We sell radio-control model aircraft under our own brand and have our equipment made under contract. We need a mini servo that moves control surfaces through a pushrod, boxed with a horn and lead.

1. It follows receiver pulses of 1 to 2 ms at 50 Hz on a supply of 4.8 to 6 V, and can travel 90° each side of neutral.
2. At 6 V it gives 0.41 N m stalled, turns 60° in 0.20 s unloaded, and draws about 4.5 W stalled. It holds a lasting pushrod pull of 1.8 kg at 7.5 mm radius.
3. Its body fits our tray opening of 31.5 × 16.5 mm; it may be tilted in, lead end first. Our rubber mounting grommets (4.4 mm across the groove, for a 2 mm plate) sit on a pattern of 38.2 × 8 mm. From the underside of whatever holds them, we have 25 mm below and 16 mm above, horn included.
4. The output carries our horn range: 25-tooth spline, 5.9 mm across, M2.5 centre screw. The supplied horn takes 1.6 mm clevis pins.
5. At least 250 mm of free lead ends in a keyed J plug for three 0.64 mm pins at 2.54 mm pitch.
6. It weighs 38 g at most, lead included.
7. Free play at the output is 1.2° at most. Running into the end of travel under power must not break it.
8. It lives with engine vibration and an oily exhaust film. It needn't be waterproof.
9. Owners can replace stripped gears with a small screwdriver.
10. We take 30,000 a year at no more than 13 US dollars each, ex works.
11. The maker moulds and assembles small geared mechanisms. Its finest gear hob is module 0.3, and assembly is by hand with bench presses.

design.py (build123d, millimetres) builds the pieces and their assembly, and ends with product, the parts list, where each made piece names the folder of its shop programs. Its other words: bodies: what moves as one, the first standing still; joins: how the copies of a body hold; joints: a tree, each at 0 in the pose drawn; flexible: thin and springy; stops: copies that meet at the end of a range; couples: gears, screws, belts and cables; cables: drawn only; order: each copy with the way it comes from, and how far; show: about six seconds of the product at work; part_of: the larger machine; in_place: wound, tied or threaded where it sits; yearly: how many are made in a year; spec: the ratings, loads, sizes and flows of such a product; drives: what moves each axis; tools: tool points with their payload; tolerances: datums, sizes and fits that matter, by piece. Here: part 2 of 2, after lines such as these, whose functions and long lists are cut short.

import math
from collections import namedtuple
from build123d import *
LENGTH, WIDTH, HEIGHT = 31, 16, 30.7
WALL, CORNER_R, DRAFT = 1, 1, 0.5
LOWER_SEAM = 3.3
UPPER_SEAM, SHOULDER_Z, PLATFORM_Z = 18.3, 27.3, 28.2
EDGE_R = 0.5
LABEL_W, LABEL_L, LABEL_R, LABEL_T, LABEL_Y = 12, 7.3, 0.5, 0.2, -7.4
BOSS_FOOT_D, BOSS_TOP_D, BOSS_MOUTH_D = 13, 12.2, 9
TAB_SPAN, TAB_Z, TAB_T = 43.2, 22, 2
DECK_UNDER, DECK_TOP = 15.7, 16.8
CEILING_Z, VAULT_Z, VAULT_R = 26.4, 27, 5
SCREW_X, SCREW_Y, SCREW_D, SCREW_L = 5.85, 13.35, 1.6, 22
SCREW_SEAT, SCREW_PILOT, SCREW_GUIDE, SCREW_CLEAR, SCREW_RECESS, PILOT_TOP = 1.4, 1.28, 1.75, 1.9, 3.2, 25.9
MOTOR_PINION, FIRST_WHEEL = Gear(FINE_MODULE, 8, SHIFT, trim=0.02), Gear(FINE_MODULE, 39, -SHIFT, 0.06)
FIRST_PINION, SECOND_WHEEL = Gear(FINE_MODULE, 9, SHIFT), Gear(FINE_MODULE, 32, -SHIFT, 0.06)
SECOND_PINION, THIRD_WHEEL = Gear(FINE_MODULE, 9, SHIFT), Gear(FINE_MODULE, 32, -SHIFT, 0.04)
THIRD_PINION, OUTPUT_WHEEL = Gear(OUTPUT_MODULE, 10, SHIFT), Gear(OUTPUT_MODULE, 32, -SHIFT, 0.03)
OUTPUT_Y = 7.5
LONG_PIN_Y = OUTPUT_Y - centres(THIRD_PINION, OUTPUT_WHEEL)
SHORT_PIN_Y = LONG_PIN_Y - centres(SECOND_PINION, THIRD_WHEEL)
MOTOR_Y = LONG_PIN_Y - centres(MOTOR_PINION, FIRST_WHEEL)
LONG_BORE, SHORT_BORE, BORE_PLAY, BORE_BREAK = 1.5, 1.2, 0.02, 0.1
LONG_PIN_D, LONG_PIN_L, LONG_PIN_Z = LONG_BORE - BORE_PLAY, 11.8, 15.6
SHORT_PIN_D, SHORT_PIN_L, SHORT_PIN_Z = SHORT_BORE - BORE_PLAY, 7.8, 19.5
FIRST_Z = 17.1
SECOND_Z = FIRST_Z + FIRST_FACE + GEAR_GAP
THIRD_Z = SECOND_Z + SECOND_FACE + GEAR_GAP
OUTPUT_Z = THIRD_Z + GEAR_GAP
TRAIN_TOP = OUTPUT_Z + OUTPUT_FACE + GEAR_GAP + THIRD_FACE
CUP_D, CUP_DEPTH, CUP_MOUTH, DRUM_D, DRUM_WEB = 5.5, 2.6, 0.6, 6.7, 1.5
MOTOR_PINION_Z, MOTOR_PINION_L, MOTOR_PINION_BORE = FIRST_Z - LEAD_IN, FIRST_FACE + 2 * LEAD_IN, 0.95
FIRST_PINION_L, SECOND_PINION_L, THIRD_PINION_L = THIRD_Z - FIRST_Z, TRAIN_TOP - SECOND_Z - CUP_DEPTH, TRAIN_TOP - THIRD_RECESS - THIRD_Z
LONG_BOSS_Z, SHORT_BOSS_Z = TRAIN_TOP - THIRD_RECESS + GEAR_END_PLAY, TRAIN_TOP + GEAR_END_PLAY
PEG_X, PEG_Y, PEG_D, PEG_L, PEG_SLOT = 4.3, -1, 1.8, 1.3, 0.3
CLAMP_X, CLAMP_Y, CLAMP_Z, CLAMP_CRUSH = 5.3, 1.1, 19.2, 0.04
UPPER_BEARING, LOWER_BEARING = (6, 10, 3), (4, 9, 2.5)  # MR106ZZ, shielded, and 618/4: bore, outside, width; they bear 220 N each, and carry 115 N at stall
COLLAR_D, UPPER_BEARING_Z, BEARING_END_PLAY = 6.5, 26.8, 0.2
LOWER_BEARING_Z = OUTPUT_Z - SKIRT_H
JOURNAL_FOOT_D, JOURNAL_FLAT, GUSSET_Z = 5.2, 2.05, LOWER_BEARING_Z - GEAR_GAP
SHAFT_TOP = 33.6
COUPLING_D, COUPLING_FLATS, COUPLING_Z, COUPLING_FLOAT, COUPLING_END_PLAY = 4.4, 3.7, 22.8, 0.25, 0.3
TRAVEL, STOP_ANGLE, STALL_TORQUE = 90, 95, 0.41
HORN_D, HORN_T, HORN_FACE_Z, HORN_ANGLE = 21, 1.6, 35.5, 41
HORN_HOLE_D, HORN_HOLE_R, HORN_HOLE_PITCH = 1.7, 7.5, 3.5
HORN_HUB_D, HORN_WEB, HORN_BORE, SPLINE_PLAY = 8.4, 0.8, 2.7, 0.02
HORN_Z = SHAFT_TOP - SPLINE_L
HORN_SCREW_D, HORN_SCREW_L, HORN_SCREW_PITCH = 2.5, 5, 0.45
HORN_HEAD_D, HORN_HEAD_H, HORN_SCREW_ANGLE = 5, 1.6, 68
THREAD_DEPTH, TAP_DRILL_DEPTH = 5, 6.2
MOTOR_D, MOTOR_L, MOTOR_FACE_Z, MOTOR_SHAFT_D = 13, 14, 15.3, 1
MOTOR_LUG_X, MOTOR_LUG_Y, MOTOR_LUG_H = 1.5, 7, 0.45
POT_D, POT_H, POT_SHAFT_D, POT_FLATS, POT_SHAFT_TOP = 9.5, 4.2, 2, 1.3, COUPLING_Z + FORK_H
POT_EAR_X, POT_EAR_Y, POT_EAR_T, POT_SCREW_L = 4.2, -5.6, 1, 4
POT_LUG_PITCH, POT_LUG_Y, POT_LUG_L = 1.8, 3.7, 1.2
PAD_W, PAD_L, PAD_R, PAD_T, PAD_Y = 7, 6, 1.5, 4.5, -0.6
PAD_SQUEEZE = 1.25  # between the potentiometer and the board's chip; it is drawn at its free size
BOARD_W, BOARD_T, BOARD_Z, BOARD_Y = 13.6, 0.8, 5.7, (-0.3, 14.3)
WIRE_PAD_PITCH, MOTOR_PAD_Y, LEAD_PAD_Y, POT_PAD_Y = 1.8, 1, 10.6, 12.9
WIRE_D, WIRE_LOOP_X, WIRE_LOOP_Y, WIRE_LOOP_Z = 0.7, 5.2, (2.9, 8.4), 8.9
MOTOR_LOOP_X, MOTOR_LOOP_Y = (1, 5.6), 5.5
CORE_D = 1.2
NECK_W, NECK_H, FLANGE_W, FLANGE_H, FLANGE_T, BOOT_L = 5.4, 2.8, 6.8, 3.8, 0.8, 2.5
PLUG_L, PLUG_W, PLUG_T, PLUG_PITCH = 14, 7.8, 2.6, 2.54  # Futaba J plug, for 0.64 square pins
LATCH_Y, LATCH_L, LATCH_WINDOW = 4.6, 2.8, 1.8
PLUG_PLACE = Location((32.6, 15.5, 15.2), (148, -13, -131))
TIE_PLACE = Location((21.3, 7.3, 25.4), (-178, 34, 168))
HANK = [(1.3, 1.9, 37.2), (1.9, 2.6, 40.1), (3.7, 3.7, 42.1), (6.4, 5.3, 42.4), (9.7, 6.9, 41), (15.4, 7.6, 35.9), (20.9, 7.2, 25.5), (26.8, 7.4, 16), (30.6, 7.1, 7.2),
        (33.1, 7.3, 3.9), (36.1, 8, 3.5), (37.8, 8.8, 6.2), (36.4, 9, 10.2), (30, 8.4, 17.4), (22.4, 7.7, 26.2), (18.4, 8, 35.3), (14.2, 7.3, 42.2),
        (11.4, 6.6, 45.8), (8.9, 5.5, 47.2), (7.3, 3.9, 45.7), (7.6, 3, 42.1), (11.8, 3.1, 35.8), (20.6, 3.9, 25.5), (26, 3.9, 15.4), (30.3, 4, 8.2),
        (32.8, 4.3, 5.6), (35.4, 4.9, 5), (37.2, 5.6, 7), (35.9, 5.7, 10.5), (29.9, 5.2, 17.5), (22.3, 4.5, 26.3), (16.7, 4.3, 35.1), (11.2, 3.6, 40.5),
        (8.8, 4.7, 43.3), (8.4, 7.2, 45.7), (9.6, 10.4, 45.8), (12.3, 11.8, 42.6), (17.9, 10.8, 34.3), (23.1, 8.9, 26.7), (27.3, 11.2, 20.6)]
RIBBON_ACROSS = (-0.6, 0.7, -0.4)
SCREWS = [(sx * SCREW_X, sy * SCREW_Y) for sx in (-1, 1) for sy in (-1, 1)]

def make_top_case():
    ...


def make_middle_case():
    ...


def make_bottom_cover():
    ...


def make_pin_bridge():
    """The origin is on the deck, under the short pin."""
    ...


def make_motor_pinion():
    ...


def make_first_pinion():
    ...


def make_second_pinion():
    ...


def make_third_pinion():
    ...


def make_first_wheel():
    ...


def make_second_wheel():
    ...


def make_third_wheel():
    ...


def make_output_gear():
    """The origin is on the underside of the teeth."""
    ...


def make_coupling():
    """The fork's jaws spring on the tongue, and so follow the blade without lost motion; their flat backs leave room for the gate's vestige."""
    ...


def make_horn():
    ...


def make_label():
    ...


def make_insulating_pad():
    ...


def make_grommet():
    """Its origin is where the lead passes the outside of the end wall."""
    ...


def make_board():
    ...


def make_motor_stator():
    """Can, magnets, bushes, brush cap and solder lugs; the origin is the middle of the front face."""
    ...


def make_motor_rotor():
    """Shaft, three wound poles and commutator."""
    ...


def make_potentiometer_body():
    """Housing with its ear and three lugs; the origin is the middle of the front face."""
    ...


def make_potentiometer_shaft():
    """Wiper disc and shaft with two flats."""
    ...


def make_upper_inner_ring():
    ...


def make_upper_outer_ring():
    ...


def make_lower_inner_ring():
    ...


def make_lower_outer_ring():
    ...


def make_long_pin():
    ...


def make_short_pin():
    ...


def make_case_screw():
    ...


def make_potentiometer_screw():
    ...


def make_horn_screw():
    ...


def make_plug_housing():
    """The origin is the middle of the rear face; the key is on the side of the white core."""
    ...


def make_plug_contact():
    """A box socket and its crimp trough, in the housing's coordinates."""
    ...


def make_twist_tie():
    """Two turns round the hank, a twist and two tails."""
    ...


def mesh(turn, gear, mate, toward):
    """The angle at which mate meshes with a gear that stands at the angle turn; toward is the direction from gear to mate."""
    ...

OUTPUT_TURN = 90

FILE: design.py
THIRD_TURN = mesh(OUTPUT_TURN, OUTPUT_WHEEL, THIRD_PINION, -90)
SECOND_TURN = mesh(THIRD_TURN, THIRD_WHEEL, SECOND_PINION, -90)
FIRST_TURN = mesh(SECOND_TURN, SECOND_WHEEL, FIRST_PINION, 90)
MOTOR_TURN = mesh(FIRST_TURN, FIRST_WHEEL, MOTOR_PINION, -90)

OVERHANG, RISE = (TAB_SPAN - LENGTH) / 2 + EDGE_R, TAB_Z - EDGE_R
LEAN = math.atan2(OVERHANG, RISE) - math.asin(EDGE_R / math.hypot(OVERHANG, RISE))
POSE = Pos(0, 0, TAB_SPAN / 2 * math.cos(LEAN) - TAB_Z * math.sin(LEAN)) * Rot(90 - math.degrees(LEAN), 0, 0)


def place(y=0.0, z=0.0, turn=0.0, x=0.0, over=False):
    return POSE * Pos(x, y, z) * Rot(0, 0, turn) * Rot(180 * over, 0, 0)


def point(x, y, z):
    return list((POSE * Pos(x, y, z)).position)


def way(x, y, z):
    return list(Vector(point(x, y, z)) - POSE.position)


def wire(d, finish, *stations):
    return {"d": d, "finish": finish, "through": [["case", list(at), list(heading)] for at, heading in stations]}


def lead_core(k, finish):
    """Core k (0 white, 1 red, 2 black) from its pad through the grommet and the hank to its contact."""
    side, out = 1 - k, way(0, 1, 0)
    stations = [(point(side * WIRE_PAD_PITCH, LEAD_PAD_Y, BOARD_Z), way(0, 0.5, -0.85))]
    stations += [(point(side * CORE_D, LENGTH / 2 + y, LOWER_SEAM), out) for y in (-WALL - FLANGE_T, BOOT_L)]
    line = [Vector(p) for p in (point(CORE_D, LENGTH / 2 + BOOT_L, LOWER_SEAM), *HANK, (PLUG_PLACE * Pos(-PLUG_PITCH, 0)).position)]
    for n, (before, at, after) in enumerate(zip(line, line[1:], line[2:])):
        heading = ((at - before).normalized() * (after - at).length + (after - at).normalized() * (at - before).length).normalized()
        twist = min((n + 1) / 3, 1)
        across = Vector(RIBBON_ACROSS) * twist + Vector(-1, 0, 0) * (1 - twist)
        stations.append((at + (across - heading * across.dot(heading)).normalized() * k * CORE_D, heading))
    plug_way = (PLUG_PLACE * Pos(0, 1)).position - PLUG_PLACE.position
    stations += [((PLUG_PLACE * Pos(-side * PLUG_PITCH, y)).position, plug_way) for y in (0, LATCH_Y + LATCH_L)]
    return wire(CORE_D, finish, *stations)


def motor_wire(side, finish):
    """It lies in a loop under the board, so that the board lifts out of the case on its wires."""
    (inner, outer), z = MOTOR_LOOP_X, MOTOR_FACE_Z - MOTOR_L + MOTOR_LUG_H
    corners = ((MOTOR_LUG_X, MOTOR_Y + MOTOR_LUG_Y, (0, 1)), (inner, MOTOR_LOOP_Y, (0, 1)), ((inner + outer) / 2, MOTOR_LOOP_Y + (outer - inner) / 2, (side, 0)), (outer, MOTOR_LOOP_Y, (0, -1)))
    loop = [(point(side * x, y, z), way(*heading, 0)) for x, y, heading in corners]
    return wire(WIRE_D, finish, *loop, (point(side * WIRE_PAD_PITCH, MOTOR_PAD_Y, BOARD_Z), way(-0.4 * side, 0, 0.9)))


def sensor_wire(side, finish):
    """Its slack goes once round the foam pad."""
    (near, far), z = WIRE_LOOP_Y, WIRE_LOOP_Z - side * (WIRE_D + 0.15)
    lug = point(side * POT_LUG_PITCH, OUTPUT_Y + POT_LUG_Y, DECK_UNDER - POT_H - POT_LUG_L)
    loop = [(point(x, y, z), way(*heading, 0)) for x, y, heading in ((-WIRE_LOOP_X, far, (0, -1)), (0, near, (1, 0)), (WIRE_LOOP_X, far, (0, 1)))]
    return wire(WIRE_D, finish, (lug, way(-0.8, 0, -0.6)), *loop, (point(side * WIRE_PAD_PITCH, POT_PAD_Y, BOARD_Z + BOARD_T), way(-0.3, 0.2, -0.9)))


if __name__ == "__main__":
    case_screw, plug_contact = make_case_screw(), make_plug_contact()
    assembly = Compound(children=[
        place() * make_middle_case(),  # Middle case-1
        place() * make_top_case(),  # Top case-1
        place() * make_bottom_cover(),  # Bottom cover-1
        *[place(y, SCREW_SEAT, 45, x, over=True) * case_screw for x, y in SCREWS],  # Case screw
        place(LABEL_Y, PLATFORM_Z - LABEL_T) * make_label(),  # Label-1
        place(MOTOR_Y, MOTOR_FACE_Z) * make_motor_stator(),  # Motor stator-1
        place(MOTOR_Y, MOTOR_FACE_Z, MOTOR_TURN) * make_motor_rotor(),  # Motor rotor-1
        place(MOTOR_Y, MOTOR_PINION_Z, MOTOR_TURN) * make_motor_pinion(),  # Motor pinion-1
        place(LONG_PIN_Y, LONG_PIN_Z) * make_long_pin(),  # Long pin-1
        place(LONG_PIN_Y, FIRST_Z, FIRST_TURN) * make_first_wheel(),  # First wheel-1
        place(LONG_PIN_Y, FIRST_Z, FIRST_TURN) * make_first_pinion(),  # First pinion-1
        place(SHORT_PIN_Y, DECK_TOP) * make_pin_bridge(),  # Pin bridge-1
        place(SHORT_PIN_Y, SHORT_PIN_Z) * make_short_pin(),  # Short pin-1
        place(SHORT_PIN_Y, SECOND_Z, SECOND_TURN) * make_second_wheel(),  # Second wheel-1
        place(SHORT_PIN_Y, SECOND_Z + CUP_DEPTH, SECOND_TURN) * make_second_pinion(),  # Second pinion-1
        place(LONG_PIN_Y, TRAIN_TOP, THIRD_TURN, over=True) * make_third_wheel(),  # Third wheel-1
        place(LONG_PIN_Y, THIRD_Z + THIRD_PINION_L, THIRD_TURN, over=True) * make_third_pinion(),  # Third pinion-1
        place(OUTPUT_Y, OUTPUT_Z, OUTPUT_TURN) * make_output_gear(),  # Output gear-1
        place(OUTPUT_Y, LOWER_BEARING_Z) * make_lower_inner_ring(),  # Lower bearing inner ring-1
        place(OUTPUT_Y, LOWER_BEARING_Z) * make_lower_outer_ring(),  # Lower bearing outer ring-1
        place(OUTPUT_Y, UPPER_BEARING_Z) * make_upper_inner_ring(),  # Upper bearing inner ring-1
        place(OUTPUT_Y, UPPER_BEARING_Z) * make_upper_outer_ring(),  # Upper bearing outer ring-1
        place(OUTPUT_Y, COUPLING_Z, OUTPUT_TURN) * make_coupling(),  # Coupling-1
        place(OUTPUT_Y, DECK_UNDER) * make_potentiometer_body(),  # Potentiometer body-1
        place(OUTPUT_Y, DECK_UNDER, OUTPUT_TURN) * make_potentiometer_shaft(),  # Potentiometer shaft-1
        place(OUTPUT_Y + POT_EAR_Y, DECK_UNDER - POT_H, x=POT_EAR_X, over=True) * make_potentiometer_screw(),  # Potentiometer screw-1
        place(OUTPUT_Y + PAD_Y, DECK_UNDER - POT_H - PAD_T + PAD_SQUEEZE / 2) * make_insulating_pad(),  # Insulating pad-1
        place(0, BOARD_Z) * make_board(),  # Board-1
        place(LENGTH / 2, LOWER_SEAM) * make_grommet(),  # Grommet-1
        place(OUTPUT_Y, HORN_Z, HORN_ANGLE) * make_horn(),  # Horn-1
        place(OUTPUT_Y, SHAFT_TOP + HORN_WEB, HORN_SCREW_ANGLE) * make_horn_screw(),  # Horn screw-1
        PLUG_PLACE * make_plug_housing(),  # Plug housing-1
        *[PLUG_PLACE * Pos(side * PLUG_PITCH, 0) * plug_contact for side in (-1, 0, 1)],  # Plug contact
        TIE_PLACE * make_twist_tie(),  # Twist tie-1
    ])

SHAFTS = way(0, 0, 1)
ABOVE, BELOW = {"from": SHAFTS, "travel": 25}, {"from": way(0, 0, -1), "travel": 25}
MOTOR = "brushed DC motor 13 x 14 mm, neodymium magnets, 6 V, 11500 rpm, 3.5 mN m and 0.75 A stalled, knurled 1 mm shaft"
UPPER_BEARING_TYPE, LOWER_BEARING_TYPE = "shielded ball bearing MR106ZZ 6x10x3", "ball bearing 618/4 4x9x2.5"
PLUG = "keyed servo plug, J type, 3 crimp sockets at 2.54 mm, 3 A"
SEAT_POSITION, SEAT_SIZE, SEAT_LEVEL, PINION_LENGTH, THRUST_R = 0.04, 0.01, 0.03, 0.02, 1.15
POTENTIOMETER = "servo potentiometer 5 kOhm, 9.5 mm, 220 degrees, flatted 2 mm shaft"


def made(folder, material, finish, **more):
    return {"folder": folder, "material": material, "finish": finish, **more}


def hinge(name, y, **more):
    return {"name": name, "type": "hinge", "on": "case", "moves": name, "at": point(0, y, OUTPUT_Z), "axis": SHAFTS, **more}


def couple(follows, drive, pinion_gear, wheel_gear, between):
    return {"follows": follows, "drive": drive, "ratio": -wheel_gear.teeth / pinion_gear.teeth, "between": between}


def seat(x, y, z):
    return {"at": [x, y, z], "size": [-SEAT_SIZE, SEAT_SIZE], "position": SEAT_POSITION}


def level(x, y, z):
    return {"at": [x, y, z], "place": SEAT_LEVEL}


product = {
    "name": "Mini RC servo with metal gears",
    "yearly": 30000,
    "part_of": "radio-controlled model aircraft",
    "pieces": {
        "Top case": made("top_case", "PBT-GF30", "black plastic"),
        "Middle case": made("middle_case", "PBT-GF30", "black plastic"),
        "Bottom cover": made("bottom_cover", "PBT-GF30", "black plastic"),
        "Pin bridge": made("pin_bridge", "PBT-GF30", "black plastic"),
        "Horn": made("horn", "acetal (POM)", "black plastic"),
        "Coupling": made("coupling", "acetal (POM)", "white plastic"),
        "Motor pinion": made("motor_pinion", "brass C360", "brass"),
        "First wheel": made("first_wheel", "acetal (POM)", "white plastic"),
        "First pinion": made("first_pinion", "brass C360", "brass"),
        "Second wheel": made("second_wheel", "brass C360", "brass"),
        "Second pinion": made("second_pinion", "case-hardening steel 16MnCr5", "steel"),
        "Third wheel": made("third_wheel", "alloy steel 42CrMo4", "steel"),
        "Third pinion": made("third_pinion", "case-hardening steel 16MnCr5", "steel"),
        "Output gear": made("output_gear", "alloy steel 42CrMo4", "steel", threads=[{"male": False, "d": HORN_SCREW_D, "pitch": HORN_SCREW_PITCH, "from": [0, 0, SHAFT_TOP - OUTPUT_Z], "to": [0, 0, SHAFT_TOP - OUTPUT_Z - THREAD_DEPTH]}]),
        "Board": made("board", "FR4", "green"),
        "Grommet": made("grommet", "rubber NBR", "black rubber"),
        "Label": made("label", "PET", "#d9d4c3 plastic"),
        "Insulating pad": made("insulating_pad", "foam", "dark grey foam"),
        "Case screw": {"bought": f"TAPPING {SCREW_D}x{SCREW_L}"},
        "Potentiometer screw": {"bought": f"TAPPING {SCREW_D}x{POT_SCREW_L}"},
        "Horn screw": {"bought": "binding head screw JIS B 1111 M2.5x5, cross recess, nylon locking patch", "finish": "blackened steel", "material": "steel", "grams": 0.35,
                       "threads": [{"male": True, "d": HORN_SCREW_D, "pitch": HORN_SCREW_PITCH, "from": [0, 0, 0], "to": [0, 0, -HORN_SCREW_L]}]},
        "Long pin": {"bought": f"hardened and ground pin {LONG_PIN_D:g}x{LONG_PIN_L}, 60 HRC", "finish": "steel", "material": "bearing steel", "grams": 0.16},
        "Short pin": {"bought": f"hardened and ground pin {SHORT_PIN_D:g}x{SHORT_PIN_L}, 60 HRC", "finish": "steel", "material": "bearing steel", "grams": 0.07},
        "Upper bearing inner ring": {"bought": UPPER_BEARING_TYPE, "finish": "steel", "material": "bearing steel", "grams": 0.2},
        "Upper bearing outer ring": {"bought": UPPER_BEARING_TYPE, "finish": "steel", "material": "bearing steel", "grams": 0.48},
        "Lower bearing inner ring": {"bought": LOWER_BEARING_TYPE, "finish": "steel", "material": "bearing steel", "grams": 0.15},
        "Lower bearing outer ring": {"bought": LOWER_BEARING_TYPE, "finish": "steel", "material": "bearing steel", "grams": 0.48},
        "Motor stator": {"bought": MOTOR, "finish": "zinc steel", "material": "steel", "grams": 6.1},
        "Motor rotor": {"bought": MOTOR, "finish": "copper", "material": "steel", "grams": 3.7},
        "Potentiometer body": {"bought": POTENTIOMETER, "finish": "dark grey plastic", "material": "PBT", "grams": 0.7},
        "Potentiometer shaft": {"bought": POTENTIOMETER, "finish": "brass", "material": "brass", "grams": 0.4},
        "Plug housing": {"bought": PLUG, "finish": "black plastic", "material": "PA6", "grams": 0.25},
        "Plug contact": {"bought": PLUG, "finish": "gold", "material": "phosphor bronze", "grams": 0.08},
        "Twist tie": {"bought": "twist tie 2 x 90 mm, plastic-coated wire", "finish": "black plastic", "material": "PVC", "grams": 0.15, "flexible": True},
    },
    "bodies": {
        "case": ["Middle case-1"],
        "output": ["Output gear-1", "Lower bearing outer ring-1", "Upper bearing inner ring-1", "Coupling-1", "Potentiometer shaft-1", "Horn-1", "Horn screw-1"],
        "third gear": ["Third wheel-1", "Third pinion-1"],
        "second gear": ["Second wheel-1", "Second pinion-1"],
        "first gear": ["First wheel-1", "First pinion-1"],
        "rotor": ["Motor rotor-1", "Motor pinion-1"],
    },
    "joins": [
        ["Motor pinion-1", "Motor rotor-1", "press"],  # the shaft's knurl is drawn plain
        ["First wheel-1", "First pinion-1", "press"],
        ["Second wheel-1", "Second pinion-1", "press"],
        ["Third wheel-1", "Third pinion-1", "press"],
        ["Long pin-1", "Middle case-1", "press"],
        ["Short pin-1", "Pin bridge-1", "press"],
        ["Pin bridge-1", "Middle case-1", "press"],
        ["Lower bearing outer ring-1", "Output gear-1", "press"],
        ["Upper bearing outer ring-1", "Top case-1", "press"],
        ["Motor stator-1", "Middle case-1", "glue"],
        ["Label-1", "Top case-1", "glue"],
        ["Insulating pad-1", "Potentiometer body-1", "glue"],
    ],
    "joints": [
        hinge("output", OUTPUT_Y, range=[-TRAVEL, TRAVEL]),
        hinge("third gear", LONG_PIN_Y),
        hinge("second gear", SHORT_PIN_Y),
        hinge("first gear", LONG_PIN_Y),
        hinge("rotor", MOTOR_Y),
    ],
    "stops": [{"joint": "output", "at": side * STOP_ANGLE, "between": ["Output gear-1", "Top case-1"]} for side in (-1, 1)],
    "couples": [
        couple("third gear", "output", THIRD_PINION, OUTPUT_WHEEL, ["Third pinion-1", "Output gear-1"]),
        couple("second gear", "third gear", SECOND_PINION, THIRD_WHEEL, ["Second pinion-1", "Third wheel-1"]),
        couple("first gear", "second gear", FIRST_PINION, SECOND_WHEEL, ["First pinion-1", "Second wheel-1"]),
        couple("rotor", "first gear", MOTOR_PINION, FIRST_WHEEL, ["Motor pinion-1", "First wheel-1"]),
    ],
    # 0.41 N m stalled and 60 degrees in 0.20 s at 6 V; a third of the stall torque for good
    "drives": [{"joint": "output", "by": ["Motor stator-1", "Motor rotor-1"], "rated": 0.14, "peak": STALL_TORQUE, "speed": 300, "brake": False}],
    # The payload is a pushrod's lasting pull in one of the horn's middle holes.
    "tools": [{"on": "Horn-1", "at": list((place(OUTPUT_Y, HORN_FACE_Z, HORN_ANGLE) * Pos(HORN_HOLE_R, 0)).position), "payload_kg": 1.8}],
    # Supply: one rail of 4.8 to 6 V from the receiver, 1 A at most, by the red and black cores (0.14 mm2) to J1; U2 makes 3.3 V, 10 mA, from it.
    # Command: pulses of 1 to 2 ms at 50 Hz by the white core to the controller U1, which goes no further than TRAVEL. The drive ends when pulses or power end.
    # Motor: 0.75 A stalled, from the bridge Q1 to Q4 (4 A) by two wires at J2.
    # Potentiometer: fed with 3.3 V, by three wires at RV1. There is no brake, fan or stop button.
    "cables": [
        lead_core(0, "white plastic"), lead_core(1, "#b3170f plastic"), lead_core(2, "black plastic"),
        motor_wire(1, "orange plastic"), motor_wire(-1, "brown plastic"),
        sensor_wire(1, "red plastic"), sensor_wire(0, "yellow plastic"), sensor_wire(-1, "green plastic"),
    ],
    # The gear side is closed first. Then the case is gripped over its upper seam, turned over into a nest, and gets its board and cover.
    # The lead is crimped and threaded through the grommet beforehand, motor and potentiometer come with their wires on, these are soldered to the board
    # outside the case, and gears and pins are greased as they go in; the steps show only the pieces
    "order": [
        {"put": ["Middle case-1"]},
        {"put": ["Potentiometer body-1", "Potentiometer shaft-1"], **BELOW},
        {"put": ["Potentiometer screw-1"], **BELOW},
        {"group": "motor", "steps": [{"put": ["Motor stator-1", "Motor rotor-1"]}, {"put": ["Motor pinion-1"], **ABOVE}]},
        {"put": ["@motor"], **BELOW},
        {"put": ["Long pin-1"], **ABOVE},
        {"group": "first gear", "steps": [{"put": ["First wheel-1"]}, {"put": ["First pinion-1"], **ABOVE}]},
        {"put": ["@first gear"], **ABOVE},
        {"group": "bridge", "steps": [{"put": ["Pin bridge-1"]}, {"put": ["Short pin-1"], **ABOVE}]},
        {"put": ["@bridge"], **ABOVE},
        {"group": "second gear", "steps": [{"put": ["Second wheel-1"]}, {"put": ["Second pinion-1"], **ABOVE}]},
        {"put": ["@second gear"], **ABOVE},
        {"group": "output gear", "steps": [
            {"put": ["Output gear-1"]},
            {"put": ["Coupling-1"], **BELOW},
            {"put": ["Lower bearing outer ring-1", "Lower bearing inner ring-1"], **BELOW}]},
        {"put": ["@output gear"], **ABOVE},
        {"group": "third gear", "steps": [{"put": ["Third wheel-1"]}, {"put": ["Third pinion-1"], **BELOW}]},
        {"put": ["@third gear"], **ABOVE},
        {"group": "top case", "steps": [{"put": ["Top case-1"]}, {"put": ["Upper bearing inner ring-1", "Upper bearing outer ring-1"], **BELOW}]},
        {"put": ["@top case"], **ABOVE},
        {"put": ["Insulating pad-1"], **BELOW},
        {"put": ["Board-1"], **BELOW},
        {"put": ["Grommet-1"], **BELOW},
        {"put": ["Bottom cover-1"], **BELOW},
        {"put": [f"Case screw-{k}" for k in (1, 2, 3, 4)], **BELOW},
        {"put": ["Label-1"], **ABOVE},
        {"put": ["Horn-1"], **ABOVE},
        {"put": ["Horn screw-1"], **ABOVE},
        {"put": ["Plug housing-1", "Plug contact-1", "Plug contact-2", "Plug contact-3"], "from": [1, 0, 0], "travel": 25},
        {"put": ["Twist tie-1"], "in_place": "tied"},
    ],
    "show": [
        {"move": {"output": 60}, "seconds": 1},
        {"move": {"output": -60}, "seconds": 1.4},
        {"move": {"output": TRAVEL}, "seconds": 1.4},
        {"move": {"output": -TRAVEL}, "seconds": 1.5},
        {"move": {"output": 0}, "seconds": 1},
    ],
    # Every mesh has the long pin for one axis, so the other seats are measured from its seat. All lie in one half of their mould, and are corrected after first samples.
    # A pin's seat shrinks by under 0.01 in all, so it keeps the size of its ground core pin.
    "tolerances": {
        "Top case": {"datums": [[0, (WALL - LENGTH) / 2, UPPER_SEAM], [0, LONG_PIN_Y, VAULT_Z], [0, OUTPUT_Y, UPPER_BEARING_Z + 1]],
                     "features": [seat(0, LONG_PIN_Y, VAULT_Z), seat(0, SHORT_PIN_Y, VAULT_Z), seat(0, OUTPUT_Y, UPPER_BEARING_Z + 1),
                                  level(THRUST_R, LONG_PIN_Y, LONG_BOSS_Z), level(THRUST_R, SHORT_PIN_Y, SHORT_BOSS_Z),
                                  level((BOSS_MOUTH_D + UPPER_BEARING[1]) / 4, OUTPUT_Y, UPPER_BEARING_Z + UPPER_BEARING[2])]},
        "Middle case": {"datums": [[0, (WALL - LENGTH) / 2, UPPER_SEAM], [0, LONG_PIN_Y, DECK_TOP - 0.5], [LOWER_BEARING[0] / 2, OUTPUT_Y, OUTPUT_Z]],
                        "features": [seat(0, LONG_PIN_Y, DECK_TOP - 0.5), seat(0, MOTOR_Y, DECK_TOP - 0.5), seat(-PEG_X, SHORT_PIN_Y + PEG_Y, DECK_TOP - 0.5),
                                     seat(LOWER_BEARING[0] / 2, OUTPUT_Y, OUTPUT_Z), level(THRUST_R, LONG_PIN_Y, FIRST_Z), level(CLAMP_X, SHORT_PIN_Y + CLAMP_Y, DECK_TOP),
                                     level((JOURNAL_FOOT_D + LOWER_BEARING[0]) / 4, OUTPUT_Y, LOWER_BEARING_Z)]},
        "Pin bridge": {"datums": [[PEG_X, CLAMP_Y, 0], [PEG_D / 2 - PEG_X, PEG_Y, -0.5], [PEG_D / 2 + PEG_X, PEG_Y, -0.5]],
                       "features": [seat(0, 0, SHORT_PIN_Z + 0.5 - DECK_TOP), *[seat(PEG_D / 2 + side * PEG_X, PEG_Y, -0.5) for side in (-1, 1)],
                                    level(THRUST_R, 0, SECOND_Z + CUP_DEPTH - DECK_TOP)]},
        **{name: {"datums": [[bore / 2 + 2 * BORE_BREAK, 0, 0], [0, 0, length / 2]],
                  "features": [{"at": [0, 0, length / 2], "size": "H9"}, {"at": [bore / 2 + 2 * BORE_BREAK, 0, length], "place": PINION_LENGTH}]}
           for name, bore, length in (("First pinion", LONG_BORE, FIRST_PINION_L), ("Second pinion", SHORT_BORE, SECOND_PINION_L), ("Third pinion", LONG_BORE, THIRD_PINION_L))},
    },
    "spec": {"grams": 34, "volts": 6, "watts": 4.5, "loads": [{"joint": "output", "newton_metres": STALL_TORQUE}]},
}
